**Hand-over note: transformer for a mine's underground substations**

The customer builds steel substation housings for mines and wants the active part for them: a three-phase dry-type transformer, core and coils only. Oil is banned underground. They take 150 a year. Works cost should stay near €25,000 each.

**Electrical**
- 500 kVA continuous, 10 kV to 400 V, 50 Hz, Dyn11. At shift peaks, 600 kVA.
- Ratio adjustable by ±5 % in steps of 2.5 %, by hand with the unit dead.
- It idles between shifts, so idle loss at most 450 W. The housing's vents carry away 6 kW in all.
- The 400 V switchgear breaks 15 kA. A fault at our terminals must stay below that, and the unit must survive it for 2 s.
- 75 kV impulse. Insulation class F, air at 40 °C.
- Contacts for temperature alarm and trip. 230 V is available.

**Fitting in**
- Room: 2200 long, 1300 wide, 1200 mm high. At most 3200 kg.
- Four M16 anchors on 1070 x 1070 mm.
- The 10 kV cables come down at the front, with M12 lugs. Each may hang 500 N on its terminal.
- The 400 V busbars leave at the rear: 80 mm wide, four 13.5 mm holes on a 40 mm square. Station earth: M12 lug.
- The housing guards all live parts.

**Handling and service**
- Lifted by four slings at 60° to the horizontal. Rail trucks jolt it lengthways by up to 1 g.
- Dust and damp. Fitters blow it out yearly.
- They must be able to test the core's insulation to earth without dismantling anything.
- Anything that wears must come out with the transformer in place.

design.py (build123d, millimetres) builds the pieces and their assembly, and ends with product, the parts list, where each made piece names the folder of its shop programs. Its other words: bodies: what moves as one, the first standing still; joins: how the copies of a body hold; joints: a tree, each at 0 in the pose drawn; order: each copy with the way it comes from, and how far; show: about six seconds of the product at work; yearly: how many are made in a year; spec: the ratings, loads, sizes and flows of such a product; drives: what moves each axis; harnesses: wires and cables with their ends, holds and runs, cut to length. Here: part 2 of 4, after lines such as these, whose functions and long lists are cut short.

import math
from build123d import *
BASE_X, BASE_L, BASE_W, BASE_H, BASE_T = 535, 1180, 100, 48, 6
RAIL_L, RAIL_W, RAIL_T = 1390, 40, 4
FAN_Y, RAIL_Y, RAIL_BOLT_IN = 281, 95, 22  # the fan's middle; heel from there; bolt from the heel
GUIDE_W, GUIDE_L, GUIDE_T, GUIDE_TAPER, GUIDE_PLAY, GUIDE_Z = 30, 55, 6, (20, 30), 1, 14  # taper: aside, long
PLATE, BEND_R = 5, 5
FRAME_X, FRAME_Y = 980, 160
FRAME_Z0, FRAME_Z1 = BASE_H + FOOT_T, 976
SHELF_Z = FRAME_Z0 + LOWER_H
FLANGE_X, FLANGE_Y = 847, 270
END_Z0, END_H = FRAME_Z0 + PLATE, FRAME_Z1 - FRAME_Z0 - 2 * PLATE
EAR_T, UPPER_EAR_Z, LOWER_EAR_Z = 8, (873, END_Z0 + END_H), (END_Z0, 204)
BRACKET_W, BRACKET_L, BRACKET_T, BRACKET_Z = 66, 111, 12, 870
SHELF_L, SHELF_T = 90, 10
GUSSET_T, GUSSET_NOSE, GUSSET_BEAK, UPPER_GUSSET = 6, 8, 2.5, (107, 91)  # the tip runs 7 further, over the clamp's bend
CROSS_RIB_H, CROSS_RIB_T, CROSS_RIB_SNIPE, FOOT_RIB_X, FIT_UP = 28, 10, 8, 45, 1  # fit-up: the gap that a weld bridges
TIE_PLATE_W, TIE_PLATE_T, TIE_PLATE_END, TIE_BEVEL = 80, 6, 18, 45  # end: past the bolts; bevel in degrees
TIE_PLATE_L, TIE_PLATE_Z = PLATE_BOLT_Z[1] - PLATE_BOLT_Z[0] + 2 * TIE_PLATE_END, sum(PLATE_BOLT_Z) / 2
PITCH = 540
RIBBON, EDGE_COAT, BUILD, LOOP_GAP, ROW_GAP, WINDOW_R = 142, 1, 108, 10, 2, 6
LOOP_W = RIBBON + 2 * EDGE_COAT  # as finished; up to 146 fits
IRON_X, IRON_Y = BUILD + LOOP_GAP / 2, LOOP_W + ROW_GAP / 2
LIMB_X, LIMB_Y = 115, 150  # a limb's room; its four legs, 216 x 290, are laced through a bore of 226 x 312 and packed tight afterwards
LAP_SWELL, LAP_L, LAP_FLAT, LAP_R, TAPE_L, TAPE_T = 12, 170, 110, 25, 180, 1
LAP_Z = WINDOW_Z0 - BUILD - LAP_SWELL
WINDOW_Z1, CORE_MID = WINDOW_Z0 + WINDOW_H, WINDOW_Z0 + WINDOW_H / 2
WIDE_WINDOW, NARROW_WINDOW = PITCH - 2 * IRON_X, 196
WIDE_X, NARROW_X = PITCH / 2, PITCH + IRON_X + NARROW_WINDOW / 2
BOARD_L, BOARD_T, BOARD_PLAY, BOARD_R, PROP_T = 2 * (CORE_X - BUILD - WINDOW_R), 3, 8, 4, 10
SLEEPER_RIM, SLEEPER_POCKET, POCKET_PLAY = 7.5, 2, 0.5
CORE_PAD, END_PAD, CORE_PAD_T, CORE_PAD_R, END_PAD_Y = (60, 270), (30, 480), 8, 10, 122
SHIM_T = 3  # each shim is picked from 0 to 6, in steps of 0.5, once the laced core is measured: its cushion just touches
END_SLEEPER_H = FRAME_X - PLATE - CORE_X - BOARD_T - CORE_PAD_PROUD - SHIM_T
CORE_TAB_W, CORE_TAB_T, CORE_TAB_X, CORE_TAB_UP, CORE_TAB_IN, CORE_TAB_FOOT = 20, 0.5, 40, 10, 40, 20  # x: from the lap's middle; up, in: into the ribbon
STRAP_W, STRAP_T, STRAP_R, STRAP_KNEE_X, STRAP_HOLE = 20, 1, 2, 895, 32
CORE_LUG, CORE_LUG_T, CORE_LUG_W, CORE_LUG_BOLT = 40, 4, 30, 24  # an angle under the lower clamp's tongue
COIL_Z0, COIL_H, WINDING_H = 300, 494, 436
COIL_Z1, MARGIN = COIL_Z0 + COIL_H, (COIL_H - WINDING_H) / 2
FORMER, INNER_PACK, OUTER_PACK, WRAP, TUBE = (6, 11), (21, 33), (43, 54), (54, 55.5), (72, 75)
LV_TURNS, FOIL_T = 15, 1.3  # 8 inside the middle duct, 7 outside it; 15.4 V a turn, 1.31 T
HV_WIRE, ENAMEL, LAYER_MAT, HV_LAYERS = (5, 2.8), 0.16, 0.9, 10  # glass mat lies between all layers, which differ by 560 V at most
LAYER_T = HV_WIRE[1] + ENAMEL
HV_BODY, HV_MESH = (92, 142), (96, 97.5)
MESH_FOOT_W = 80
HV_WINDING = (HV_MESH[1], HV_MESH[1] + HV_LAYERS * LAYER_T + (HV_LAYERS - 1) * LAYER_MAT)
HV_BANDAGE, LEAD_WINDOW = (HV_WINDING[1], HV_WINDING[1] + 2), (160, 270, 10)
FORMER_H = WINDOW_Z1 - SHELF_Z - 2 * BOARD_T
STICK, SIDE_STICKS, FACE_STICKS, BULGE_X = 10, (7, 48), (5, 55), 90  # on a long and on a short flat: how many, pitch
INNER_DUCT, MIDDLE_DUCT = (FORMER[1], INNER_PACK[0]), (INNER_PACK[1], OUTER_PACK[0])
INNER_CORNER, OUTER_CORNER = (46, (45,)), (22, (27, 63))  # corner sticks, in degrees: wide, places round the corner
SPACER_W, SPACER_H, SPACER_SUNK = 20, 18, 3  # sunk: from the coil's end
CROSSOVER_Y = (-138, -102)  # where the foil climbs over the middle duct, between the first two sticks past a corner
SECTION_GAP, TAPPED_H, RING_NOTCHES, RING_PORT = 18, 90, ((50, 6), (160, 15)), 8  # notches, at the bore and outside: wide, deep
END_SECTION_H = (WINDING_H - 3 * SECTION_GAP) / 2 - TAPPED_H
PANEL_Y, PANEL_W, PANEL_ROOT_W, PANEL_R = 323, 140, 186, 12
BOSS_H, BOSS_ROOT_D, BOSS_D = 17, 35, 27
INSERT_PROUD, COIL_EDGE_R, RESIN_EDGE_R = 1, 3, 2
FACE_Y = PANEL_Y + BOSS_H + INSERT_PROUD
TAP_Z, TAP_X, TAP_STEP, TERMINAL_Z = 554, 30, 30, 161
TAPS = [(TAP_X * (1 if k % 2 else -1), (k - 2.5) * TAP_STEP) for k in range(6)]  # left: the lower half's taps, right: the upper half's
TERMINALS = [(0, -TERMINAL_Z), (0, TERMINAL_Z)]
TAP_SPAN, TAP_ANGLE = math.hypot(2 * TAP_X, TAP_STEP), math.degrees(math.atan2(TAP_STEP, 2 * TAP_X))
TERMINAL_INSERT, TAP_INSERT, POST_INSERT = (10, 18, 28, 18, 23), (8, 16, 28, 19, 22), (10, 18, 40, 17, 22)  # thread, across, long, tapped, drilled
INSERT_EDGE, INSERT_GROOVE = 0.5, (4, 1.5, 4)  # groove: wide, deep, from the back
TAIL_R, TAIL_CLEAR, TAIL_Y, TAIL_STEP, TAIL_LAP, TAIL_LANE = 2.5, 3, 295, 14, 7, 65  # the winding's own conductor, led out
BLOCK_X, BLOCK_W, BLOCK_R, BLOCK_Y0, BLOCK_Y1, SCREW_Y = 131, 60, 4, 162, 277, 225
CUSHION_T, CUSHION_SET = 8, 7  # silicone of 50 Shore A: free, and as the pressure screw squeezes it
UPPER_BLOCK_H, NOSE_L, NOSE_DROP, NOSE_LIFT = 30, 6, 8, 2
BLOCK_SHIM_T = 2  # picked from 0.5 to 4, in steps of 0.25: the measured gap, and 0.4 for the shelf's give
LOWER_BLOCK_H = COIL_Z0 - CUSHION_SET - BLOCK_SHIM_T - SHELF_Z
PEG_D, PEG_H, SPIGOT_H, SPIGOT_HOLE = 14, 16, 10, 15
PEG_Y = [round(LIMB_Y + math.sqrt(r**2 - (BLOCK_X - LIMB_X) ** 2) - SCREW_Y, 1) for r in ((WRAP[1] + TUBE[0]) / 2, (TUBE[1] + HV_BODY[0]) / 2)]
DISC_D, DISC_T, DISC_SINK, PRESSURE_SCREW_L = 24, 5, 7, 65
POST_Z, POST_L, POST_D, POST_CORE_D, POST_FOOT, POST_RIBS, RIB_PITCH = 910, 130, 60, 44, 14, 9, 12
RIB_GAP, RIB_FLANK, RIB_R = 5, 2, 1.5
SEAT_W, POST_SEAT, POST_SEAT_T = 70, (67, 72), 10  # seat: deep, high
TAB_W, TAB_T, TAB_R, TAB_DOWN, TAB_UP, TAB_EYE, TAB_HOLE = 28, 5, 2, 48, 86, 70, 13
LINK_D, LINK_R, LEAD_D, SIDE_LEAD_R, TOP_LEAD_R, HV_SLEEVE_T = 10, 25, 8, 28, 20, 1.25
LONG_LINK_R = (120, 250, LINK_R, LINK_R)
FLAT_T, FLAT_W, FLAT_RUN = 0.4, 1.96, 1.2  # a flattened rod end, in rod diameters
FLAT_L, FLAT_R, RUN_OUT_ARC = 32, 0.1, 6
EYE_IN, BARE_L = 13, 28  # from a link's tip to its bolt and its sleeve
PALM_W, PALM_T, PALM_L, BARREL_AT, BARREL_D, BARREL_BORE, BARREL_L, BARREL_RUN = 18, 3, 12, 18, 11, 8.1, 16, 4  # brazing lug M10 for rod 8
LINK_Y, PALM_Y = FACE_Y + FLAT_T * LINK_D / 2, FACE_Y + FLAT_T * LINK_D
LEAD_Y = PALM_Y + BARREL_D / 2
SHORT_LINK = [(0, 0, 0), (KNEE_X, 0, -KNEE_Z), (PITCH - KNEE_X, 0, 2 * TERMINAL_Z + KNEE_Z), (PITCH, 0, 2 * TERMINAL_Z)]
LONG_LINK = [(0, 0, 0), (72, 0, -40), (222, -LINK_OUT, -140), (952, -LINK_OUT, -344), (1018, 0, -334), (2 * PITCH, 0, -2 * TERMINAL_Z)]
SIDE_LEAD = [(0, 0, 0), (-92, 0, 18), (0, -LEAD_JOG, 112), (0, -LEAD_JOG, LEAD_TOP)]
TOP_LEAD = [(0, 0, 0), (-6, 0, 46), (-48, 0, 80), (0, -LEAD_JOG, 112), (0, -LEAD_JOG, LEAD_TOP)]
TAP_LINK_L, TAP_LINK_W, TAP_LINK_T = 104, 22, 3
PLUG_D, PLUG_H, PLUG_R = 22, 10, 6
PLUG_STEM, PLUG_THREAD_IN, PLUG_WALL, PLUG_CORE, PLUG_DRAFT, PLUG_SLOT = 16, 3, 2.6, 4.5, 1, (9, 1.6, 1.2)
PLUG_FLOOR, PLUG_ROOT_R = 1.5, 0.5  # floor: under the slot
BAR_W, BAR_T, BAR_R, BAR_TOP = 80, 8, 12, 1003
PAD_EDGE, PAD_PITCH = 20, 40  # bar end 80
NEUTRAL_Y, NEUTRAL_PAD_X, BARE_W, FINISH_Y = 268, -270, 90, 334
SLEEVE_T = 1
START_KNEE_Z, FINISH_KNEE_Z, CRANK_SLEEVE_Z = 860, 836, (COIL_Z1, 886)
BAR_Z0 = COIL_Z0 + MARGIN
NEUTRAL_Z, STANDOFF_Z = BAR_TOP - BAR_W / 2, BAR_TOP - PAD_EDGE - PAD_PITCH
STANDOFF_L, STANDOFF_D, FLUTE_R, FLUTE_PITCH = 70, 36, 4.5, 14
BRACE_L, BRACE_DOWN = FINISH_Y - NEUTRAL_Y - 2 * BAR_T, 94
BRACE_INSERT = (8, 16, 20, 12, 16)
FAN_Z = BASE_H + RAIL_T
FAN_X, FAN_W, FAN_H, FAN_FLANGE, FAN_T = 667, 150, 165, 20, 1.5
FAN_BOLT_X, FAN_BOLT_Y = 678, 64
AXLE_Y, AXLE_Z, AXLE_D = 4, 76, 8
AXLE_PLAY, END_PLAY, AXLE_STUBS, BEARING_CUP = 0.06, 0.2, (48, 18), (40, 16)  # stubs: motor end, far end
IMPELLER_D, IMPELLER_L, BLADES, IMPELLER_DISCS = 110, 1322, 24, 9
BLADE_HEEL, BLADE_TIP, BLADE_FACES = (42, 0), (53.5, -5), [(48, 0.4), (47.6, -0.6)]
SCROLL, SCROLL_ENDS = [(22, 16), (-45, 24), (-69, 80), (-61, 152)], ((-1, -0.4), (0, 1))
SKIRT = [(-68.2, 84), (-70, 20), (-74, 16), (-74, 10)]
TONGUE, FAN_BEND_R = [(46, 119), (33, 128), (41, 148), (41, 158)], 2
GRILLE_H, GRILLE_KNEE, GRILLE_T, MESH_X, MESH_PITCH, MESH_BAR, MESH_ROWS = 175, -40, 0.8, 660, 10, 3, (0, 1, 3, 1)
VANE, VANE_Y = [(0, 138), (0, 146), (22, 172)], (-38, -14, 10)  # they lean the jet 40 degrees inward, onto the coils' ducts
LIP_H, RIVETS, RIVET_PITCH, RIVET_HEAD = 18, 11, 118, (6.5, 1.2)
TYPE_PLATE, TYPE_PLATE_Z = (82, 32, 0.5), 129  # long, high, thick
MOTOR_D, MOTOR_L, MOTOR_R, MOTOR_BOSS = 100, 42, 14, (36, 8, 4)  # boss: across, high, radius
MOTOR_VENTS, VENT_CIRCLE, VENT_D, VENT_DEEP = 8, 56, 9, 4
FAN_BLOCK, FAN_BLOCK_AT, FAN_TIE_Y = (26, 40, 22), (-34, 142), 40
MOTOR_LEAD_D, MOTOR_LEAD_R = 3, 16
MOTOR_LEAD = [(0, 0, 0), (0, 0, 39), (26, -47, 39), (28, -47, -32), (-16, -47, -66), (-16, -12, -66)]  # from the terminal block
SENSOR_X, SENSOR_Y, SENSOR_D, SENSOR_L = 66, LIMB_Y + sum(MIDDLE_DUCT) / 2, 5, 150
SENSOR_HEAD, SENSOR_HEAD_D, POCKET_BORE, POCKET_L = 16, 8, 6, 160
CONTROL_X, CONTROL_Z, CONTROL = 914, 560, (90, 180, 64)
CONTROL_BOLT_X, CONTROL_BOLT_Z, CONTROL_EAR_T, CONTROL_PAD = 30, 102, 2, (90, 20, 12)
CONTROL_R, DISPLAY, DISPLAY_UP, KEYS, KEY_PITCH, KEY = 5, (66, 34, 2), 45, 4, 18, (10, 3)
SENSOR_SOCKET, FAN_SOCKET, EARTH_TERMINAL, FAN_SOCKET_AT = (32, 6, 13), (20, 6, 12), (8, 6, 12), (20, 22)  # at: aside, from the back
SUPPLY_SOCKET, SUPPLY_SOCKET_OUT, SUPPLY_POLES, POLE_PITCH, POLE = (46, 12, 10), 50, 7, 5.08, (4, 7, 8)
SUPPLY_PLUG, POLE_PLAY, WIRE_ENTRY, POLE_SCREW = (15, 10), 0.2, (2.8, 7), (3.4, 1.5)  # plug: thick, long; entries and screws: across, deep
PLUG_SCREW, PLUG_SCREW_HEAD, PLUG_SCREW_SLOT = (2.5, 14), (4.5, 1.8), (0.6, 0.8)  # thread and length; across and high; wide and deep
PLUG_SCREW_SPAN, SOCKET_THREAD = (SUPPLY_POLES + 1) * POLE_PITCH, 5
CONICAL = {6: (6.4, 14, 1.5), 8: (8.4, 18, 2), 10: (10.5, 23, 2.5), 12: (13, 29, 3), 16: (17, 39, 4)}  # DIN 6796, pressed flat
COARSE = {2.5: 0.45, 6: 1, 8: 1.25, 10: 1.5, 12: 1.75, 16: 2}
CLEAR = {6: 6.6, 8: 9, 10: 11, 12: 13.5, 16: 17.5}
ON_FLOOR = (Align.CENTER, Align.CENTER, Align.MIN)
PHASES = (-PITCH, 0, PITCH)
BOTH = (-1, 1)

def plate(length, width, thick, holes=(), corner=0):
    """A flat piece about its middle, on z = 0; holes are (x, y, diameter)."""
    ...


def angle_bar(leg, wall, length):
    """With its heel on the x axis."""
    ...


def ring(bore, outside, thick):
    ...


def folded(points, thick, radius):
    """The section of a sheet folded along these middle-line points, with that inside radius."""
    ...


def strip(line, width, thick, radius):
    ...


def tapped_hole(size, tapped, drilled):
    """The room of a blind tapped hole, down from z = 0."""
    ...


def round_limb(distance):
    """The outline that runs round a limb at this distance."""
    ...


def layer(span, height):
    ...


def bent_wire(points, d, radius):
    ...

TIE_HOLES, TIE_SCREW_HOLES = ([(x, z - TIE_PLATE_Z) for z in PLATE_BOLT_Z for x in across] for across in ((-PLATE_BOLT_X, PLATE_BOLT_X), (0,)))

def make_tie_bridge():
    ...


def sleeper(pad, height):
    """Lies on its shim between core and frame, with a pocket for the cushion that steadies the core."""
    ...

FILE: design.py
def make_end_sleeper():
    """Stops the core lengthwise in transport, next to the end frame's folds."""
    return sleeper(END_PAD, END_SLEEPER_H)


def shim(pad):
    return plate(pad[0] + 2 * SLEEPER_RIM, pad[1] + 2 * SLEEPER_RIM, SHIM_T)


def make_core_shim():
    return shim(CORE_PAD)


def make_end_shim():
    return shim(END_PAD)


def make_core_cushion():
    return plate(*CORE_PAD, CORE_PAD_T, corner=CORE_PAD_R)


def make_end_cushion():
    return plate(*END_PAD, CORE_PAD_T, corner=CORE_PAD_R)


STRAP_Z, STRAP_BOLT_Z = LAP_Z - CORE_TAB_T - STRAP_T / 2, FRAME_Z0 - CORE_LUG_BOLT
STRAP_LINE = [(-NARROW_X - TAPE_L / 2, STRAP_Z), (STRAP_KNEE_X, STRAP_Z), (STRAP_KNEE_X, FRAME_Z0 - CORE_LUG)]


def make_earth_strap():
    """Joins the tabs of all eight loops, and leaves the frame through the tongue: its one bolt is undone outside to test the core's insulation."""
    with BuildPart() as piece:
        add(strip(STRAP_LINE, STRAP_W, STRAP_T, STRAP_R))
        with Locations(Plane.YZ * Pos(0, STRAP_BOLT_Z)):
            Hole(CLEAR[8] / 2)
    return piece.part


def make_core_earth_lug():
    with BuildPart() as piece:
        add(angle_bar(CORE_LUG, CORE_LUG_T, CORE_LUG_W))
        with Locations((0, CORE_LUG_BOLT)):
            Hole(CLEAR[8] / 2)
    return piece.part


# ======== LV coil
def make_lv_former():
    return layer(FORMER, FORMER_H)


def make_lv_winding():
    """One unbroken foil: an inner pack, a ramp over the duct sticks, and an outer pack."""
    inner, outer, (start, end) = LIMB_X + INNER_PACK[1], LIMB_X + OUTER_PACK[0], CROSSOVER_Y
    with BuildPart() as piece:
        with BuildSketch():
            for bore, outside in (OUTER_PACK, INNER_PACK):
                add(round_limb(outside))
                add(round_limb(bore), mode=Mode.SUBTRACT)
            Polygon((inner - FOIL_T, start), (inner, start), (outer + FOIL_T, end), (outer, end), align=None)
        extrude(amount=WINDING_H)
    return piece.part


def make_inner_edge_ring():
    return layer(INNER_PACK, MARGIN)


def make_outer_edge_ring():
    return layer(OUTER_PACK, MARGIN)


def make_duct_stick():
    return plate(STICK, STICK, COIL_H)


def corner_stick(duct, angle):
    """A pultruded arc that lies on a corner of the layer beneath, and carries the taut foil round it."""
    with BuildPart() as piece:
        with BuildSketch(Plane.XZ):
            with Locations((duct[0], 0)):
                Rectangle(STICK, COIL_H, align=Align.MIN)
        revolve(axis=Axis.Z, revolution_arc=angle)
    return piece.part


def make_inner_corner_stick():
    return corner_stick(INNER_DUCT, INNER_CORNER[0])


def make_outer_corner_stick():
    return corner_stick(MIDDLE_DUCT, OUTER_CORNER[0])


def make_lv_wrap():
    """Glass banding round the outer winding and over its finish bar."""
    with BuildPart() as piece:
        with BuildSketch():
            for distance, mode in ((WRAP[1], Mode.ADD), (WRAP[0], Mode.SUBTRACT)):
                add(round_limb(distance), mode=mode)
                y = LIMB_Y + distance
                Polygon((BULGE_X, y), (BAR_W / 2 + 1, y + BAR_T), (-BAR_W / 2 - 1, y + BAR_T), (-BULGE_X, y), align=None, mode=mode)
        extrude(amount=COIL_H)
    return piece.part


def bar_line(foot_y, head_y, knee_z):
    """The middle line (y, z) of a cranked LV bar, from its lower end."""
    crank, knee = head_y - foot_y, knee_z - BAR_Z0
    return [(BAR_T / 2, 0), (BAR_T / 2, knee), (crank + BAR_T / 2, knee), (crank + BAR_T / 2, BAR_TOP - BAR_Z0)]


START_FOOT_Y, FINISH_FOOT_Y = LIMB_Y + INNER_PACK[0] - BAR_T, LIMB_Y + OUTER_PACK[1]
START_LINE, FINISH_LINE = bar_line(START_FOOT_Y, NEUTRAL_Y + BAR_T, START_KNEE_Z), bar_line(FINISH_FOOT_Y, FINISH_Y, FINISH_KNEE_Z)
JOINT_HOLES = [(s * PAD_PITCH / 2, PAD_EDGE, CLEAR[12]) for s in BOTH] + [(0, PAD_EDGE + PAD_PITCH, CLEAR[8])]  # across, down from the top, diameter
PAD_HOLES = [(s * PAD_PITCH / 2, PAD_EDGE + k * PAD_PITCH, CLEAR[12]) for s in BOTH for k in (0, 1)]  # bar end 80
START_HOLES, FINISH_HOLES = (holes + [(0, BRACE_DOWN, CLEAR[8])] for holes in (JOINT_HOLES, PAD_HOLES))


def lv_bar(line, holes):
    with BuildPart() as piece:
        extrude(Plane.YZ * folded(line, BAR_T, BAR_R), amount=BAR_W / 2, both=True)
        for x, down, d in holes:
            with Locations(Plane.XZ * Pos(x, line[-1][1] - down)):
                Hole(d / 2)
    return piece.part


def make_lv_start_bar():
    return lv_bar(START_LINE, START_HOLES)


def make_lv_finish_bar():
    return lv_bar(FINISH_LINE, FINISH_HOLES)


def make_bar_packer():
    """Fills the duct between the former and the start bar."""
    return plate(BAR_W, STICK - BAR_T, COIL_H)


def crank_sleeve(line):
    """Shrunk over a bar from the coil's end on, where it passes the yoke, the clamp and the HV coil's end."""
    low, high = (z - BAR_Z0 for z in CRANK_SLEEVE_Z)
    covered = [(line[0][0], low), *line[1:-1], (line[-1][0], high)]
    with BuildPart() as piece:
        extrude(Plane.YZ * folded(covered, BAR_T + 2 * SLEEVE_T, BAR_R - SLEEVE_T), amount=BAR_W / 2 + SLEEVE_T, both=True)
        extrude(Plane.YZ * folded(line, BAR_T, BAR_R), amount=BAR_W / 2, both=True, mode=Mode.SUBTRACT)
    return piece.part


def make_start_sleeve():
    return crank_sleeve(START_LINE)


def make_finish_sleeve():
    return crank_sleeve(FINISH_LINE)


def make_sensor_pocket():
    return ring(POCKET_BORE, STICK, POCKET_L)


def make_barrier_tube():
    return layer(TUBE, COIL_H)


TUBE_GAP, COIL_GAP = (WRAP[1], TUBE[0]), (TUBE[1], HV_BODY[0])


def spacer(gap):
    return plate(gap[1] - gap[0], SPACER_W, SPACER_H)


def spacer_places(gap, inset):
    """Two on each flat of a coil, in its lower margin and then in its upper one: over the windings' height both ducts are clear all round."""
    return [Rot(0, 0, 90 * k) * Pos(out + sum(gap) / 2, s * (flat - inset), z) for z in (SPACER_SUNK, COIL_H - SPACER_SUNK - SPACER_H)
            for k, (out, flat) in enumerate(2 * [(LIMB_X, LIMB_Y), (LIMB_Y, LIMB_X)]) for s in BOTH]


def make_tube_spacer():
    """The barrier tube's flat sides spring over eight of these at each end."""
    return spacer(TUBE_GAP)


def make_coil_spacer():
    """Eight are pushed in at each end and bedded in silicone: they centre the HV coil on the tube, lying or upright."""
    return spacer(COIL_GAP)


# ======== HV coil
def insert_blank(sizes):
    """An insert's outside: face on z = 0, knurled body below, with a groove that keys it in the resin."""
    across, long = sizes[1:3]
    wide, deep, land = INSERT_GROOVE
    with BuildPart() as piece:
        with BuildSketch(Plane.XZ) as section:
            Rectangle(across / 2, long, align=(Align.MIN, Align.MAX))
            chamfer(section.vertices().group_by(Axis.X)[-1].sort_by(Axis.Y)[0], INSERT_EDGE)
            with Locations((across / 2, land - long)):
                Rectangle(2 * deep, wide, align=(Align.CENTER, Align.MIN), mode=Mode.SUBTRACT)
        revolve(axis=Axis.Z)
    return piece.part


def insert(sizes):
    size, _, _, tapped, drilled = sizes
    blank, hole = insert_blank(sizes), tapped_hole(size, tapped, drilled)
    with BuildPart() as piece:
        add(blank)
        chamfer(piece.edges().filter_by(GeomType.CIRCLE).sort_by(Axis.Z)[-1], INSERT_EDGE)
        add(hole, mode=Mode.SUBTRACT)
    return piece.part


def make_terminal_insert():
    return insert(TERMINAL_INSERT)


def make_post_insert():
    return insert(POST_INSERT)


def make_tap_insert():
    return insert(TAP_INSERT)


def make_brace_insert():
    return insert(BRACE_INSERT)


def make_hv_mesh():
    """An open grid, which the resin soaks through. Its four feet stand in slots of the mould's floor and carry the winding:
    nothing touches the mould's core, and the bore is one closed skin."""
    tube = layer(HV_MESH, MARGIN + WINDING_H)
    with BuildPart() as piece:
        add(tube)
        with BuildSketch():
            with GridLocations(PITCH + MESH_FOOT_W, PITCH + MESH_FOOT_W, 2, 2):
                Rectangle(PITCH, PITCH)
        extrude(amount=MARGIN, mode=Mode.SUBTRACT)
    return piece.part


# A half of the winding is an end section and a tapped one. Both start at the bore, at the gap between them, where they are joined, and are
# wound outward in opposite senses: the current runs in through the one and out through the other, always the same way round the limb.
# So even layers end at that gap, and odd ones at a section's far edge. Spans are measured from the coil's middle, the starting edge first.
TAPPED_SPAN = (SECTION_GAP / 2 + TAPPED_H, SECTION_GAP / 2)
END_SPAN = (WINDING_H / 2 - END_SECTION_H, WINDING_H / 2)
# Tails: section, the layer at whose end it leaves, x there, and its insert. From the terminal, the taps lie at 340, 324 and 308 turns.
LOWER_TAILS = [(END_SPAN, HV_LAYERS, 0, TERMINALS[0]), (TAPPED_SPAN, HV_LAYERS, -TAP_X, TAPS[0]),
               (TAPPED_SPAN, HV_LAYERS - 1, -TAP_X, TAPS[2]), (TAPPED_SPAN, HV_LAYERS - 2, -TAIL_LANE, TAPS[4])]
UPPER_TAILS = [(END_SPAN, HV_LAYERS, 0, TERMINALS[1]), (TAPPED_SPAN, HV_LAYERS, TAIL_LANE, TAPS[1]),
               (TAPPED_SPAN, HV_LAYERS - 1, TAP_X, TAPS[3]), (TAPPED_SPAN, HV_LAYERS - 2, TAP_X, TAPS[5])]


def tail(half, span, number, x, to):
    """The conductor is folded out of a layer's end into the gap, passes the layers over it and the winding's face clear of them, and is brazed
    on its insert's back. From a buried layer it is a loop, twice as thick. The resin soaks its glass sleeve."""
    thick = LAYER_T * (1 if number == HV_LAYERS else 2)
    edge, other = (half * span[k % 2] for k in (number, number + 1))
    out, clear = math.copysign(1, edge - other), TAIL_CLEAR + thick / 2
    start = Vector(x, 0, COIL_H / 2 + edge + out * clear)
    way = Vector(to[0], 0, TAP_Z - COIL_Z0 + to[1]) - start
    root, run = -math.copysign(clear + HV_WIRE[0], out * way.Z), way.length
    layer_y = LIMB_Y + HV_WINDING[0] + (number - 1) * (LAYER_T + LAYER_MAT) + LAYER_T / 2
    lap_y = FACE_Y - TAP_INSERT[2] - thick / 2
    lane = [(0, lap_y)] if x == to[0] else [(0, TAIL_Y), (run - TAIL_STEP, TAIL_Y), (run - TAIL_STEP, lap_y)]
    line = [(root, layer_y), (0, layer_y), *lane, (run + TAIL_LAP, lap_y)]
    return Plane(start, x_dir=way, z_dir=(0, -1, 0)) * strip(line, HV_WIRE[0], thick, TAIL_R)


def hv_winding(half, tails):
    """half: -1 below the coil's middle, 1 above it."""
    sections = [Pos(0, 0, COIL_H / 2 + min(half * a, half * b)) * layer(HV_WINDING, abs(a - b)) for a, b in (END_SPAN, TAPPED_SPAN)]
    led_out = [tail(half, *each) for each in tails]
    with BuildPart() as piece:
        with BuildSketch(Plane.XZ.offset(LIMB_Y + HV_WINDING[0])):  # the two starts, brazed end to end in the gap and sleeved
            with Locations((0, COIL_H / 2 + half * (TAPPED_H + SECTION_GAP))):
                Rectangle(2 * SECTION_GAP, HV_WIRE[0], rotation=45)
        extrude(amount=LAYER_T)
        add(sections + led_out)
    return piece.part


def make_lower_hv_winding():
    return hv_winding(-1, LOWER_TAILS)


def make_upper_hv_winding():
    return hv_winding(1, UPPER_TAILS)


def make_section_ring():
    """Glass mat that keeps two winding sections apart; it is notched at the front, for the joint at the bore and for the tails."""
    mat = layer(HV_WINDING, SECTION_GAP)
    with BuildPart() as piece:
        add(mat)
        with BuildSketch():
            for face, (wide, deep) in zip(HV_WINDING, RING_NOTCHES):
                with Locations((0, -LIMB_Y - face)):
                    Rectangle(wide, 2 * deep)
        extrude(amount=SECTION_GAP, mode=Mode.SUBTRACT)
        with BuildSketch(Plane.XZ):  # lets the resin through to the joint
            with Locations((0, SECTION_GAP / 2)):
                Circle(RING_PORT / 2)
        extrude(amount=PANEL_Y, mode=Mode.SUBTRACT)
    return piece.part


def make_hv_bandage():
    """Glass mesh that bears a short circuit's outward push; the tails come out through its window."""
    wrap = layer(HV_BANDAGE, WINDING_H)
    with BuildPart() as piece:
        add(wrap)
        with BuildSketch(Plane.XZ):
            with Locations((0, WINDING_H / 2)):
                RectangleRounded(*LEAD_WINDOW)
        extrude(amount=PANEL_Y, mode=Mode.SUBTRACT)
    return piece.part


# Turns that point a piece's z axis; FRONT, BACK, RIGHT and LEFT keep its y axis upright.
FRONT, BACK, DOWN = Rot(90, 0, 0), Rot(0, 0, 180) * Rot(90, 0, 0), Rot(180, 0, 0)
RIGHT, LEFT = Rot(0, 0, 90) * FRONT, Rot(0, 0, -90) * FRONT
HALF_TURNS = (Rot(0, 0, 0), Rot(0, 0, 180))


def both_ends(length):
    """The places of an insulator's two inserts."""
    return [DOWN, Pos(0, 0, length)]


def on_panel(y, x=0, z=0):
    """A place in front of a coil, from the middle of its taps, in the coil's own frame."""
    return Pos(x, -y, TAP_Z - COIL_Z0 + z) * FRONT


WHOLE, WOUND = [Pos(0, 0, 0)], [Pos(0, 0, MARGIN)]
RING_PLACES = [Pos(0, 0, (COIL_H - SECTION_GAP) / 2 + k * (TAPPED_H + SECTION_GAP)) for k in (-1, 0, 1)]
TERMINAL_PLACES = [on_panel(FACE_Y, *at) for at in TERMINALS]
TAP_PLACES = [on_panel(FACE_Y, *at) for at in TAPS]
LINKED_TAPS, IDLE_TAPS = (2, 3), (0, 1, 4, 5)


def hv_cast_in():
    """What stands in the HV mould: name, shape and places."""
    return [("lower", make_lower_hv_winding(), WHOLE), ("upper", make_upper_hv_winding(), WHOLE), ("mesh", make_hv_mesh(), WHOLE),
            ("ring", make_section_ring(), RING_PLACES), ("bandage", make_hv_bandage(), WOUND),
            ("terminal", insert_blank(TERMINAL_INSERT), TERMINAL_PLACES), ("tap", insert_blank(TAP_INSERT), TAP_PLACES)]


def make_hv_resin_body():
    cast_in = [[place * shape for place in places] for _, shape, places in hv_cast_in()]
    wall_y = LIMB_Y + HV_BODY[1]
    with BuildPart() as piece:
        with BuildSketch() as plan:
            add(round_limb(HV_BODY[1]))
            Polygon((-PANEL_ROOT_W / 2, -wall_y), (-PANEL_W / 2, -PANEL_Y), (PANEL_W / 2, -PANEL_Y), (PANEL_ROOT_W / 2, -wall_y), align=None)
            fillet(plan.vertices().filter_by(lambda v: v.Y < 0 and abs(v.X) < LIMB_X - 1), PANEL_R)
            add(round_limb(HV_BODY[0]), mode=Mode.SUBTRACT)
        extrude(amount=COIL_H)
        fillet(piece.edges().filter_by(Plane.XY), COIL_EDGE_R)
        with Locations(*[on_panel(PANEL_Y, *at) for at in TERMINALS + TAPS]):
            Cone(BOSS_ROOT_D / 2, BOSS_D / 2, BOSS_H, align=ON_FLOOR)
        fillet(piece.edges().group_by(Axis.Y)[0], COIL_EDGE_R)
        for shapes in cast_in:
            add(shapes, mode=Mode.SUBTRACT)
    return piece.part


# ======== Blocks, about the pressure screw's line; z = 0 is the face toward the coil
BLOCK_L, BLOCK_OFF = BLOCK_Y1 - BLOCK_Y0, (BLOCK_Y0 + BLOCK_Y1) / 2 - SCREW_Y


def block(height):
    """Its two pegs stand on each side of the barrier tube and set the gap between the coils."""
    with BuildPart() as piece:
        with BuildSketch():
            with Locations((0, BLOCK_OFF)):
                RectangleRounded(BLOCK_W, BLOCK_L, BLOCK_R)
        extrude(amount=height)
        fillet(piece.edges().group_by(Axis.Z)[-1], RESIN_EDGE_R)
        with Locations(*[Pos(0, y) * DOWN for y in PEG_Y]):
            Cone(PEG_D / 2, PEG_D / 2 - 1, PEG_H, align=ON_FLOOR)
    return piece.part


def make_upper_block():
    with BuildPart() as piece:
        add(block(UPPER_BLOCK_H))
        with Locations((0, 0, UPPER_BLOCK_H)):
            Hole(DISC_D / 2 + 0.5, DISC_SINK)
    return piece.part


def make_lower_block():
    with BuildPart() as piece:
        add(block(LOWER_BLOCK_H))
        with Locations((0, 0, LOWER_BLOCK_H)):
            Cone(PEG_D / 2, PEG_D / 2 - 0.5, SPIGOT_H, align=ON_FLOOR)
        with BuildSketch(Plane.XY.offset(NOSE_DROP)):  # the nose steps down from the coil
            with Locations((0, BLOCK_OFF + NOSE_L)):
                RectangleRounded(BLOCK_W, BLOCK_L, BLOCK_R)
        extrude(amount=LOWER_BLOCK_H - NOSE_DROP - NOSE_LIFT)
    return piece.part


CUSHION_SLOT, CUSHION_SLOT_W = [(0, y - BLOCK_OFF) for y in PEG_Y], PEG_D + 0.5


def make_block_cushion():  # its slot lies over the pegs
    (_, first), (_, last) = CUSHION_SLOT
    with BuildPart() as piece:
        with BuildSketch():
            RectangleRounded(BLOCK_W, BLOCK_L, BLOCK_R)
            with Locations((0, (first + last) / 2)):
                SlotCenterToCenter(last - first, CUSHION_SLOT_W, rotation=90, mode=Mode.SUBTRACT)
        extrude(amount=CUSHION_T)
    return piece.part


BLOCK_SHIM_L = FRAME_Y + SHELF_L - BLOCK_Y0


def make_block_shim():
    """Captive on a lower block's spigot. It is picked so that the cushion has its whole squeeze as the former lands on its sills:
    the windings are then clamped between their blocks, and the former bears only the core."""
    return plate(BLOCK_W, BLOCK_SHIM_L, BLOCK_SHIM_T, [(0, SCREW_Y - BLOCK_Y0 - BLOCK_SHIM_L / 2, SPIGOT_HOLE)], corner=BLOCK_R)


def make_pressure_disc():
    return ring(0, DISC_D, DISC_T)


# ======== HV connections
def make_hv_post():
    core, rib = POST_CORE_D / 2, POST_D / 2
    outline = [(0, 0), (rib, 0), (rib, POST_FOOT - RIB_FLANK)]
    for k in range(POST_RIBS):
        z = POST_FOOT + k * RIB_PITCH
        outline += [(core, z), (core, z + RIB_GAP), (rib, z + RIB_GAP + RIB_FLANK), (rib, z + RIB_PITCH - RIB_FLANK)]
    outline[-1:] = [(rib, POST_L - INSERT_PROUD), (0, POST_L - INSERT_PROUD)]  # the last rib runs on to the tip
    blank = insert_blank(POST_INSERT)
    with BuildPart() as piece:
        with BuildSketch(Plane.XZ) as section:
            Polygon(*outline, align=None)
            fillet(section.vertices().filter_by(lambda v: v.X > 1), RIB_R)
        revolve(axis=Axis.Z)
        with Locations(*both_ends(POST_L)):
            add(blank, mode=Mode.SUBTRACT)
    return piece.part


def make_hv_tab():  # the upper hole: lug M12
    middle = (TAB_UP - TAB_DOWN) / 2
    return plate(TAB_W, TAB_UP + TAB_DOWN, TAB_T, [(0, -middle, CLEAR[10]), (0, TAB_EYE - middle, TAB_HOLE)], corner=TAB_R)


def rod_line(points, past):
    """A rod's middle line from tip to tip; its ends run on so far past the first and the last point."""
    line = [Vector(p) for p in points]
    for end, before, more in zip((0, -1), (1, -2), past):
        line[end] += (line[end] - line[before]).normalized() * more
    return line


LONG_LINE, SHORT_LINE = (rod_line(points, (EYE_IN, EYE_IN)) for points in (LONG_LINK, SHORT_LINK))
SIDE_LINE, TOP_LINE = (rod_line(points, (-BARREL_AT, 0)) for points in (SIDE_LEAD, TOP_LEAD))


def pressed_flat(d, start=0):
    """The sections of a flattened end, by their distance from the tip: (thick, wide, off the axis) or a diameter."""
    flat = (FLAT_T * d, FLAT_W * d, 0)
    return [(start, flat), (FLAT_L, flat), (FLAT_L + FLAT_RUN * d, d)]


def rod_section(size, wall=0):
    with BuildSketch() as section:
        if isinstance(size, tuple):
            thick, wide, off_axis = size
            with Locations((off_axis, 0)):
                RectangleRounded(thick + 2 * wall, wide + 2 * wall, FLAT_R + wall)
        else:
            Circle(size / 2 + wall)
    return section.sketch


def run_out(d, wall=0):
    """The round into which a flat runs out: a long arc for each of its corners, a short one for each side."""
    angles = [90 * k + s * RUN_OUT_ARC / 2 for k in range(5) for s in BOTH]
    return Face(Wire([Edge.make_circle(d / 2 + wall, start_angle=angles[k], end_angle=angles[k + 1]) for k in range(8)]))


def formed_rod(line, radius, ends, wall=0):
    """A bent rod whose two ends run through these sections, with their flats square to y; wall grows it all round."""
    tips = [Plane(line[end], x_dir=(0, 1, 0), z_dir=line[before] - line[end]) for end, before in ((0, 1), (-1, -2))]
    first, last = (tip.offset(sections[-1][0]).origin for tip, sections in zip(tips, ends))
    rod = bent_wire([first, *line[1:-1], last], ends[0][-1][1] + 2 * wall, radius)
    with BuildPart() as piece:
        add(rod)
        for tip, sections in zip(tips, ends):
            for (start, size), (end, next_size) in zip(sections, sections[1:]):
                if size == next_size:
                    extrude(tip.offset(start) * rod_section(size, wall), amount=end - start)
                else:
                    round_end = run_out if isinstance(size, tuple) else rod_section
                    loft([tip.offset(start) * rod_section(size, wall), tip.offset(end) * round_end(next_size, wall)])
    return piece.part


def delta_link(line, radius):
    rod = formed_rod(line, radius, 2 * [pressed_flat(LINK_D)])
    bolts = rod_line(line, (-EYE_IN, -EYE_IN))
    with BuildPart() as piece:
        add(rod)
        with Locations(*[Pos(bolts[end]) * FRONT for end in (0, -1)]):
            Hole(CLEAR[10] / 2, LINK_D)
    return piece.part


def make_long_delta_link():
    return delta_link(LONG_LINE, LONG_LINK_R)


def make_short_delta_link():
    return delta_link(SHORT_LINE, LINK_R)


def lead(line, radius):
    """Soft copper rod: one end is brazed in its lug, the other flattened and brazed on the tab."""
    return formed_rod(line, radius, [[(0, LEAD_D)], pressed_flat(LEAD_D)])


def make_side_lead():
    return lead(SIDE_LINE, SIDE_LEAD_R)


def make_top_lead():
    return lead(TOP_LINE, TOP_LEAD_R)


def make_lead_lug():
    """The palm lies on z = 0 about its bolt; the barrel points along x."""
    with BuildPart() as piece:
        with BuildSketch():
            Circle(PALM_W / 2)
            Rectangle(PALM_L, PALM_W, align=(Align.MIN, Align.CENTER))
            Circle(CONICAL[10][0] / 2, mode=Mode.SUBTRACT)
        extrude(amount=PALM_T)
        throat = Plane.YZ.offset(BARREL_AT) * Pos(0, BARREL_D / 2)
        with BuildSketch(Plane.YZ.offset(PALM_L)):
            Rectangle(PALM_W, PALM_T, align=(Align.CENTER, Align.MIN))
        with BuildSketch(throat):
            with Locations(Rot(0, 0, 45)):  # its seam meets the palm's corner
                Circle(BARREL_D / 2)
        loft()
        with BuildSketch(throat):
            Circle(BARREL_D / 2)
            Circle(BARREL_BORE / 2, mode=Mode.SUBTRACT)
        extrude(amount=BARREL_L)
    return piece.part


def shrunk_on(line, radius, ends):
    """A heat-shrink sleeve over a rod and its formed ends."""
    outside, inside = (formed_rod(line, radius, ends, wall) for wall in (HV_SLEEVE_T, 0))
    with BuildPart() as piece:
        add(outside)
        add(inside, mode=Mode.SUBTRACT)
    return piece.part


def make_long_link_sleeve():
    return shrunk_on(LONG_LINE, LONG_LINK_R, 2 * [pressed_flat(LINK_D, BARE_L)])


def make_short_link_sleeve():
    return shrunk_on(SHORT_LINE, LINK_R, 2 * [pressed_flat(LINK_D, BARE_L)])


TAB_LAP = (TAB_T + FLAT_T * LEAD_D, TAB_W, TAB_T / 2)
LEAD_ENDS = [[(0, BARREL_D), (BARREL_L, BARREL_D), (BARREL_L + BARREL_RUN, LEAD_D)], [(0, TAB_LAP), (FLAT_L, TAB_LAP), pressed_flat(LEAD_D)[-1]]]


def make_side_sleeve():
    return shrunk_on(SIDE_LINE, SIDE_LEAD_R, LEAD_ENDS)


def make_top_sleeve():
    return shrunk_on(TOP_LINE, TOP_LEAD_R, LEAD_ENDS)


def make_tap_link():
    with BuildPart() as piece:
        with BuildSketch():
            SlotOverall(TAP_LINK_L, TAP_LINK_W)
        extrude(amount=TAP_LINK_T)
        with GridLocations(TAP_SPAN, 0, 2, 1):
            Hole(CLEAR[8] / 2)
    return piece.part


def make_tap_plug():
    """A cored cap with a screwdriver slot, on a hollow M8 stem; its rim seats on the resin round the insert."""
    rim, stem, pin, roof = PLUG_D / 2, TAP_INSERT[0] / 2, PLUG_CORE / 2, PLUG_H - PLUG_WALL
    lean, lead = math.tan(math.radians(PLUG_DRAFT)), COARSE[8] / 2
    pin_end = PLUG_H - PLUG_SLOT[2] - PLUG_FLOOR
    with BuildPart() as piece:
        with BuildSketch(Plane.XZ) as section:
            Polygon((0, PLUG_H), (0, pin_end), (pin - lean * (pin_end + PLUG_STEM), pin_end), (pin, -PLUG_STEM), (stem - lead, -PLUG_STEM), (stem, lead - PLUG_STEM), (stem, PLUG_THREAD_IN),
                    (stem + lean * (roof - PLUG_THREAD_IN), roof), (rim - PLUG_WALL - lean * roof, roof), (rim - PLUG_WALL, 0), (rim, 0), (rim - lean * PLUG_H, PLUG_H), align=None)
            root, skirt = section.vertices().group_by(Axis.Y)[-2].sort_by(Axis.X)
            fillet([root, section.vertices().group_by(Axis.Y)[-3].sort_by(Axis.X)[-1]], PLUG_ROOT_R)
            fillet(section.vertices().sort_by_distance(skirt)[0], PLUG_R - PLUG_WALL)
            fillet(section.vertices().group_by(Axis.Y)[-1].sort_by(Axis.X)[-1], PLUG_R)
        revolve(axis=Axis.Z)
        with BuildSketch(Plane.XY.offset(PLUG_H)):
            Rectangle(*PLUG_SLOT[:2])
        extrude(amount=-PLUG_SLOT[2], taper=PLUG_DRAFT, mode=Mode.SUBTRACT)
        slot = piece.edges(Select.LAST).sort_by(Axis.X).sort_by(Axis.Y)
        fillet(slot.filter_by(lambda edge: edge.center().Z < PLUG_H - 0.1), PLUG_SLOT[1] / 4)
    return piece.part


# ======== LV connections
NEUTRAL_HOLES = [(at + x, BAR_W / 2 - down, d) for at in PHASES for x, down, d in JOINT_HOLES] + [(NEUTRAL_PAD_X + x, BAR_W / 2 - down, d) for x, down, d in PAD_HOLES]


def make_neutral_bar():
    return plate(2 * PITCH + BAR_W, BAR_W, BAR_T, NEUTRAL_HOLES)


def bar_sleeve(length):
    with BuildPart() as piece:
        with BuildSketch(Plane.YZ):
            with Locations((0, BAR_T / 2)):
                RectangleRounded(BAR_W + 2 * SLEEVE_T, BAR_T + 2 * SLEEVE_T, SLEEVE_T)
                Rectangle(BAR_W, BAR_T, mode=Mode.SUBTRACT)
        extrude(amount=length / 2, both=True)
    return piece.part


def make_short_bar_sleeve():
    return bar_sleeve(PITCH / 2 - BARE_W)


def make_long_bar_sleeve():
    return bar_sleeve(PITCH - BARE_W)


def standoff(length, sizes, flutes):
    """A fluted insulator with an insert in each end."""
    blank = insert_blank(sizes)
    with BuildPart() as piece:
        with BuildSketch(Plane.XZ) as section:
            Rectangle(STANDOFF_D / 2, length, align=Align.MIN)
            fillet(section.vertices().group_by(Axis.X)[-1], RESIN_EDGE_R)
            with Locations((STANDOFF_D / 2 + 1, length / 2)), GridLocations(0, FLUTE_PITCH, 1, flutes):
                Circle(FLUTE_R, mode=Mode.SUBTRACT)
        revolve(axis=Axis.Z)
        with Locations(*both_ends(length)):
            add(blank, mode=Mode.SUBTRACT)
    return piece.part


def make_neutral_standoff():
    return standoff(STANDOFF_L, TAP_INSERT, 3)


def make_terminal_brace():
    """Ties a finish bar to its start bar against their repulsion in a short circuit."""
    return standoff(BRACE_L, BRACE_INSERT, 2)


# ======== Cross-flow fan, a bought unit: it draws from under the frame and blows up and inward
MOTOR_FACE = Plane.YZ.offset(-FAN_X - FAN_T)
FAN_BLOCK_PLACE = Pos(-FAN_X - FAN_T - FAN_BLOCK[0] / 2, *FAN_BLOCK_AT)
FAN_TIE = Pos(-FAN_X - FAN_T, FAN_TIE_Y, FAN_BLOCK_AT[1]) * LEFT


def fan_plate():
    """The far end plate, flanged outward at the foot and both sides."""
    with BuildPart() as piece:
        with Locations((FAN_X, 0, 0)):
            Box(FAN_FLANGE, FAN_W, FAN_H, align=(Align.MIN, Align.CENTER, Align.MIN))
        with Locations((FAN_X + FAN_T, 0, FAN_T)):
            Box(FAN_FLANGE, FAN_W - 2 * FAN_T, FAN_H, align=(Align.MIN, Align.CENTER, Align.MIN), mode=Mode.SUBTRACT)
        with Locations(*[(FAN_BOLT_X, s * FAN_BOLT_Y) for s in BOTH]):
            Hole(CLEAR[6] / 2)
        with Locations(Pos(FAN_X, AXLE_Y, AXLE_Z) * LEFT):
            Hole(AXLE_D / 2, FAN_T)
    return piece.part


def make_fan_motor_plate():
    far_plate, bridge = fan_plate(), FAN_TIE * make_tie_bridge()
    with BuildPart() as piece:
        mirror(far_plate, about=Plane.YZ)
        add(bridge)  # grips the supply cable
    return piece.part


def make_fan_bearing_plate():
    far_plate = fan_plate()
    with BuildPart() as piece:
        add(far_plate)
        with BuildSketch(Plane.YZ.offset(FAN_X)):
            with Locations((AXLE_Y, AXLE_Z)):
                Circle(BEARING_CUP[0] / 2)
        extrude(amount=BEARING_CUP[1])
        with Locations(Pos(IMPELLER_L / 2, AXLE_Y, AXLE_Z) * LEFT):
            Hole(AXLE_D / 2, AXLE_STUBS[1] + END_PLAY)
    return piece.part

def make_fan_housing():
    with BuildPart() as piece:
        with BuildSketch(Plane.YZ) as scroll:
            with BuildLine():
                Spline(*SCROLL, tangents=SCROLL_ENDS)
                offset(amount=FAN_T, side=Side.RIGHT)
            make_face()
        extrude(amount=FAN_X, both=True)
        long, high, thick = TYPE_PLATE
        with BuildSketch(Plane.YZ):  # type plate, which follows the scroll
            with Locations((-thick, 0)):
                add(scroll.sketch_local)
            with Locations((0, TYPE_PLATE_Z)):
                Rectangle(FAN_W, high, mode=Mode.INTERSECT)
        extrude(amount=long / 2, both=True)
        extrude(Plane.YZ * folded(SKIRT, FAN_T, FAN_BEND_R), amount=FAN_X, both=True)
        with Locations(Pos(0, SCROLL[-1][0], FAN_H - LIP_H / 2) * FRONT):  # riveted strip over the grille's edge
            Box(2 * FAN_X, LIP_H, FAN_T, align=ON_FLOOR)
            with Locations((0, 0, FAN_T)), GridLocations(RIVET_PITCH, 0, RIVETS, 1):
                Cone(RIVET_HEAD[0] / 2, RIVET_HEAD[0] / 4, RIVET_HEAD[1], align=ON_FLOOR)
    return piece.part


def make_fan_tongue():
    """Parts the inlet from the outlet."""
    with BuildPart() as piece:
        extrude(Plane.YZ * folded(TONGUE, FAN_T, FAN_BEND_R), amount=FAN_X, both=True)
    return piece.part


def make_fan_vane():
    with BuildPart() as piece:
        extrude(Plane.YZ * folded(VANE, GRILLE_T, FAN_BEND_R), amount=FAN_X, both=True)
    return piece.part


def make_fan_grille():
    corners = [Vector(0, *p) for p in (SCROLL[-1], (SCROLL[-1][0], FAN_H), (GRILLE_KNEE, GRILLE_H), (TONGUE[-1][0], GRILLE_H), TONGUE[-1])]
    panels = []
    for a, b, rows in zip(corners, corners[1:], MESH_ROWS):
        wide = (b - a).length
        row = (wide - MESH_BAR) / max(rows, 1)
        holes = [Pos(x, (k - (rows - 1) / 2) * row) * Wire.make_rect(MESH_PITCH - MESH_BAR, row - MESH_BAR) for k in range(rows) for x in range(-MESH_X, MESH_X + 1, MESH_PITCH)]
        panels.append(Plane((a + b) / 2, x_dir=(1, 0, 0), z_dir=Vector(1, 0, 0).cross(b - a)) * Solid.extrude(Face(Wire.make_rect(2 * FAN_X, wide), holes), (0, 0, -GRILLE_T)))
    with BuildPart() as piece:
        add(panels, clean=False)
    return piece.part


def make_fan_motor():
    across, high, radius = MOTOR_BOSS
    with BuildPart() as piece:
        for d, length, edge in ((MOTOR_D, MOTOR_L, MOTOR_R), (across, MOTOR_L + high, radius)):
            with BuildSketch(MOTOR_FACE):
                with Locations((AXLE_Y, AXLE_Z)):
                    Circle(d / 2)
            extrude(amount=-length)
            fillet(piece.edges().sort_by(Axis.X)[0], edge)
        with Locations(Pos(-IMPELLER_L / 2, AXLE_Y, AXLE_Z) * RIGHT):
            Hole(AXLE_D / 2, AXLE_STUBS[0] + END_PLAY)
        with Locations(Pos(-FAN_X - FAN_T - MOTOR_L, AXLE_Y, AXLE_Z) * LEFT), PolarLocations(VENT_CIRCLE / 2, MOTOR_VENTS):
            Hole(VENT_D / 2, VENT_DEEP)
    return piece.part


def make_fan_terminal_block():
    """With the run capacitor, and the motor's lead that loops round the end plate."""
    lead = bent_wire(MOTOR_LEAD, MOTOR_LEAD_D, MOTOR_LEAD_R)
    with BuildPart() as piece:
        Box(*FAN_BLOCK)
        add(lead)
    return piece.part


def make_fan_impeller():
    with BuildPart() as piece:
        with BuildSketch(mode=Mode.PRIVATE) as blade:
            with BuildLine():
                for middle in BLADE_FACES:
                    ThreePointArc(BLADE_HEEL, middle, BLADE_TIP)
            make_face()
        with BuildSketch(Plane.YZ):
            with PolarLocations(0, BLADES):
                add(blade.sketch)
        extrude(amount=IMPELLER_L / 2, both=True)
        with GridLocations(IMPELLER_L / (IMPELLER_DISCS - 1), 0, IMPELLER_DISCS, 1):
            Cylinder(IMPELLER_D / 2, FAN_T, rotation=(0, 90, 0))
        for way, stub in zip(BOTH, AXLE_STUBS):
            with BuildSketch(Plane.YZ.offset(way * IMPELLER_L / 2)):
                Circle((AXLE_D - AXLE_PLAY) / 2)
            extrude(amount=way * stub)
    return piece.part


# ======== Temperature control, bought
def make_sensor():
    with BuildPart() as piece:
        Cylinder(SENSOR_HEAD_D / 2, SENSOR_HEAD, align=ON_FLOOR)
        with BuildSketch():
            Circle(SENSOR_D / 2)
        extrude(amount=-SENSOR_L)
    return piece.part


def make_controller():
    """Back on z = 0; sensor socket on top, fan sockets and earth terminal underneath."""
    wide, high, deep = CONTROL
    holes = [(s * CONTROL_BOLT_X, t * CONTROL_BOLT_Z, CLEAR[6]) for s in BOTH for t in BOTH]
    with BuildPart() as piece:
        add(plate(wide, 2 * CONTROL_BOLT_Z + CONTROL_PAD[1], CONTROL_EAR_T, holes, corner=CONTROL_R))
        with BuildSketch():
            RectangleRounded(wide, high, CONTROL_R)
        extrude(amount=deep)
        with Locations((0, DISPLAY_UP, deep)):
            Box(*DISPLAY, mode=Mode.SUBTRACT)
        with Locations((0, 0, deep)), GridLocations(KEY_PITCH, 0, KEYS, 1):
            Cylinder(KEY[0] / 2, KEY[1])
        with Locations((0, high / 2, deep / 2)):
            Box(*SENSOR_SOCKET)
        with Locations(*[(s * FAN_SOCKET_AT[0], -high / 2, FAN_SOCKET_AT[1]) for s in BOTH]):
            Box(*FAN_SOCKET)
        with Locations((0, -high / 2, FAN_SOCKET_AT[1])):
            Box(*EARTH_TERMINAL)
    return piece.part


def make_supply_socket():
    """Live, neutral, earth, and two poles each for alarm and trip, for a pluggable 5.08 terminal block."""
    with BuildPart() as piece:
        Box(*SUPPLY_SOCKET, align=ON_FLOOR)
        with Locations((0, 0, SUPPLY_SOCKET[2] - POLE[2])), GridLocations(POLE_PITCH, 0, SUPPLY_POLES, 1):
            Box(*POLE, align=ON_FLOOR, mode=Mode.SUBTRACT)
        with Locations((0, 0, SUPPLY_SOCKET[2])), GridLocations(PLUG_SCREW_SPAN, 0, 2, 1):
            Hole(PLUG_SCREW[0] / 2, SOCKET_THREAD)
    return piece.part


def make_supply_plug():
    """Its screw terminals take the housing's cables; the poles go into the socket below z = 0."""
    thick, long = SUPPLY_PLUG
    with BuildPart() as piece:
        Box(SUPPLY_SOCKET[0], thick, long, align=ON_FLOOR)
        with GridLocations(PLUG_SCREW_SPAN, 0, 2, 1):
            Hole((PLUG_SCREW[0] + POLE_PLAY) / 2)
        with GridLocations(POLE_PITCH, 0, SUPPLY_POLES, 1):
            Box(*[size - POLE_PLAY for size in POLE], align=(Align.CENTER, Align.CENTER, Align.MAX))
        for face, (across, deep) in ((Pos(0, 0, long), WIRE_ENTRY), (Pos(0, thick / 2, long / 2) * BACK, POLE_SCREW)):
            with Locations(face), GridLocations(POLE_PITCH, 0, SUPPLY_POLES, 1):
                Hole(across / 2, deep)
    return piece.part


def make_plug_screw():
    """Locks the plug to its socket against vibration."""
    (across, high), (wide, deep) = PLUG_SCREW_HEAD, PLUG_SCREW_SLOT
    with BuildPart() as piece:
        Cylinder(across / 2, high, align=ON_FLOOR)
        with BuildSketch():
            Circle(PLUG_SCREW[0] / 2)
        extrude(amount=-PLUG_SCREW[1])
        with BuildSketch(Plane.XY.offset(high)):
            Rectangle(2 * across, wide)
        extrude(amount=-deep, mode=Mode.SUBTRACT)
    return piece.part


# ======== Places
def up(place, height):
    return place * Pos(0, 0, height)


def behind(place, depth):
    """The far face of what a bolt passes through, looking away from it."""
    return place * Pos(0, 0, -depth) * DOWN


def centred(place, thick):
    return up(place, -thick / 2)


COILS = [Pos(x, 0, COIL_Z0) for x in PHASES]
CORNERS = [(x, turn, s) for x in PHASES for turn in HALF_TURNS[::-1] for s in BOTH]  # four to a coil, the front pair first
BLOCKS = [Pos(x, 0) * turn * Pos(s * BLOCK_X, 0) for x, turn, s in CORNERS]
GUSSETS = [Pos(x, 0) * turn * Pos(s * (BLOCK_X + (BRACKET_W - GUSSET_T) / 2), FRAME_Y) for x, turn, s in CORNERS]
FRONT_CORNERS, REAR_CORNERS = ([k for k in range(12) if k % 4 // 2 == side] for side in (0, 1))
GUSSET_X = [GUSSETS[k].position.X for k in REAR_CORNERS]
LOWER_RIBS = [Pos(x, 0, END_Z0) * RIGHT for x in GUSSET_X + [s * BASE_X + t * FOOT_RIB_X for s in BOTH for t in BOTH]]
UPPER_RIBS, LIMB_RIBS = ([Pos(x, 0, FRAME_Z1 - PLATE) * RIGHT * DOWN for x in places] for places in (GUSSET_X, PHASES))
EARS = [turn * Pos(s * (FLANGE_X - EAR_T / 2), (FRAME_Y + FLANGE_Y) / 2) * centred(RIGHT, EAR_T) for turn in HALF_TURNS for s in BOTH]
LIMB_FACES = [Pos(x, 0) * turn * Pos(0, IRON_Y) * BACK for x in PHASES for turn in HALF_TURNS]  # rear, then front
TIE_PLATES = [face * Pos(0, TIE_PLATE_Z, FRAME_Y - PLATE - TIE_PLATE_T - IRON_Y) for face in LIMB_FACES]
NUT_BARS = [place * Pos(x, y) for x, y in TIE_SCREW_HOLES for place in TIE_PLATES[::2] + TIE_PLATES[1::2]]  # lower, then upper; the rear three first
WIDE_BAYS, NARROW_BAYS = [Pos(x, 0) for x in PHASES[:2]], [turn * Pos(PITCH, 0) for turn in HALF_TURNS[::-1]]  # from a limb into the window beside it
SILLS = [Pos(0, 0, SHELF_Z), Pos(0, 0, SHELF_Z + BOARD_T) * DOWN]  # front, rear
LOOP_X = (-NARROW_X, -WIDE_X, WIDE_X, NARROW_X)
WIDE_LOOPS, NARROW_LOOPS = ([Pos(s * x, t * (IRON_Y - LOOP_W / 2), CORE_MID) * turn for s in BOTH for t, turn in zip(BOTH, (FRONT, BACK))] for x in (WIDE_X, NARROW_X))
LOWER_SLEEPERS, UPPER_SLEEPERS = [Pos(x, 0, END_Z0) for x in LOOP_X], [Pos(x, 0, FRAME_Z1 - PLATE) * DOWN for x in LOOP_X]
LEG_X = [x + s * (window + BUILD) / 2 for x, window in zip(LOOP_X, (NARROW_WINDOW, WIDE_WINDOW, WIDE_WINDOW, NARROW_WINDOW)) for s in BOTH]
END_SLEEPERS = [turn * Pos(FRAME_X - PLATE, s * END_PAD_Y, CORE_MID) * LEFT for turn in HALF_TURNS for s in BOTH]
POSTS = [Pos(x, -FRAME_Y - POST_SEAT[0], POST_Z) * FRONT for x in PHASES]
STANDOFFS = [Pos(x, NEUTRAL_Y - STANDOFF_L, STANDOFF_Z) * BACK for x in PHASES]
BRACES = [Pos(x, FINISH_Y - BRACE_L, BAR_TOP - BRACE_DOWN) * BACK for x in PHASES]
NEUTRAL = Pos(0, NEUTRAL_Y + BAR_T, NEUTRAL_Z) * FRONT
LEADS = [Pos(x, -LEAD_Y, TAP_Z + TERMINAL_Z) for x in PHASES]
LEAD_LUGS = [Plane((x, -PALM_Y, TAP_Z + TERMINAL_Z), x_dir=points[1], z_dir=(0, -1, 0)).location for x, points in zip(PHASES, (SIDE_LEAD, TOP_LEAD, TOP_LEAD))]
FANS = [turn * Pos(0, -FAN_Y, FAN_Z) for turn in HALF_TURNS]
RAILS = [fan * turn * Pos(0, -RAIL_Y, -RAIL_T) for fan in FANS for turn in HALF_TURNS]
RAIL_GUIDES = [rail * Pos(0, 0, GUIDE_Z) * Rot(0, turn, 0) * Pos(BASE_X - BASE_W / 2 - GUIDE_PLAY, 0) for rail in RAILS[1::2] for turn in (0, 180)]
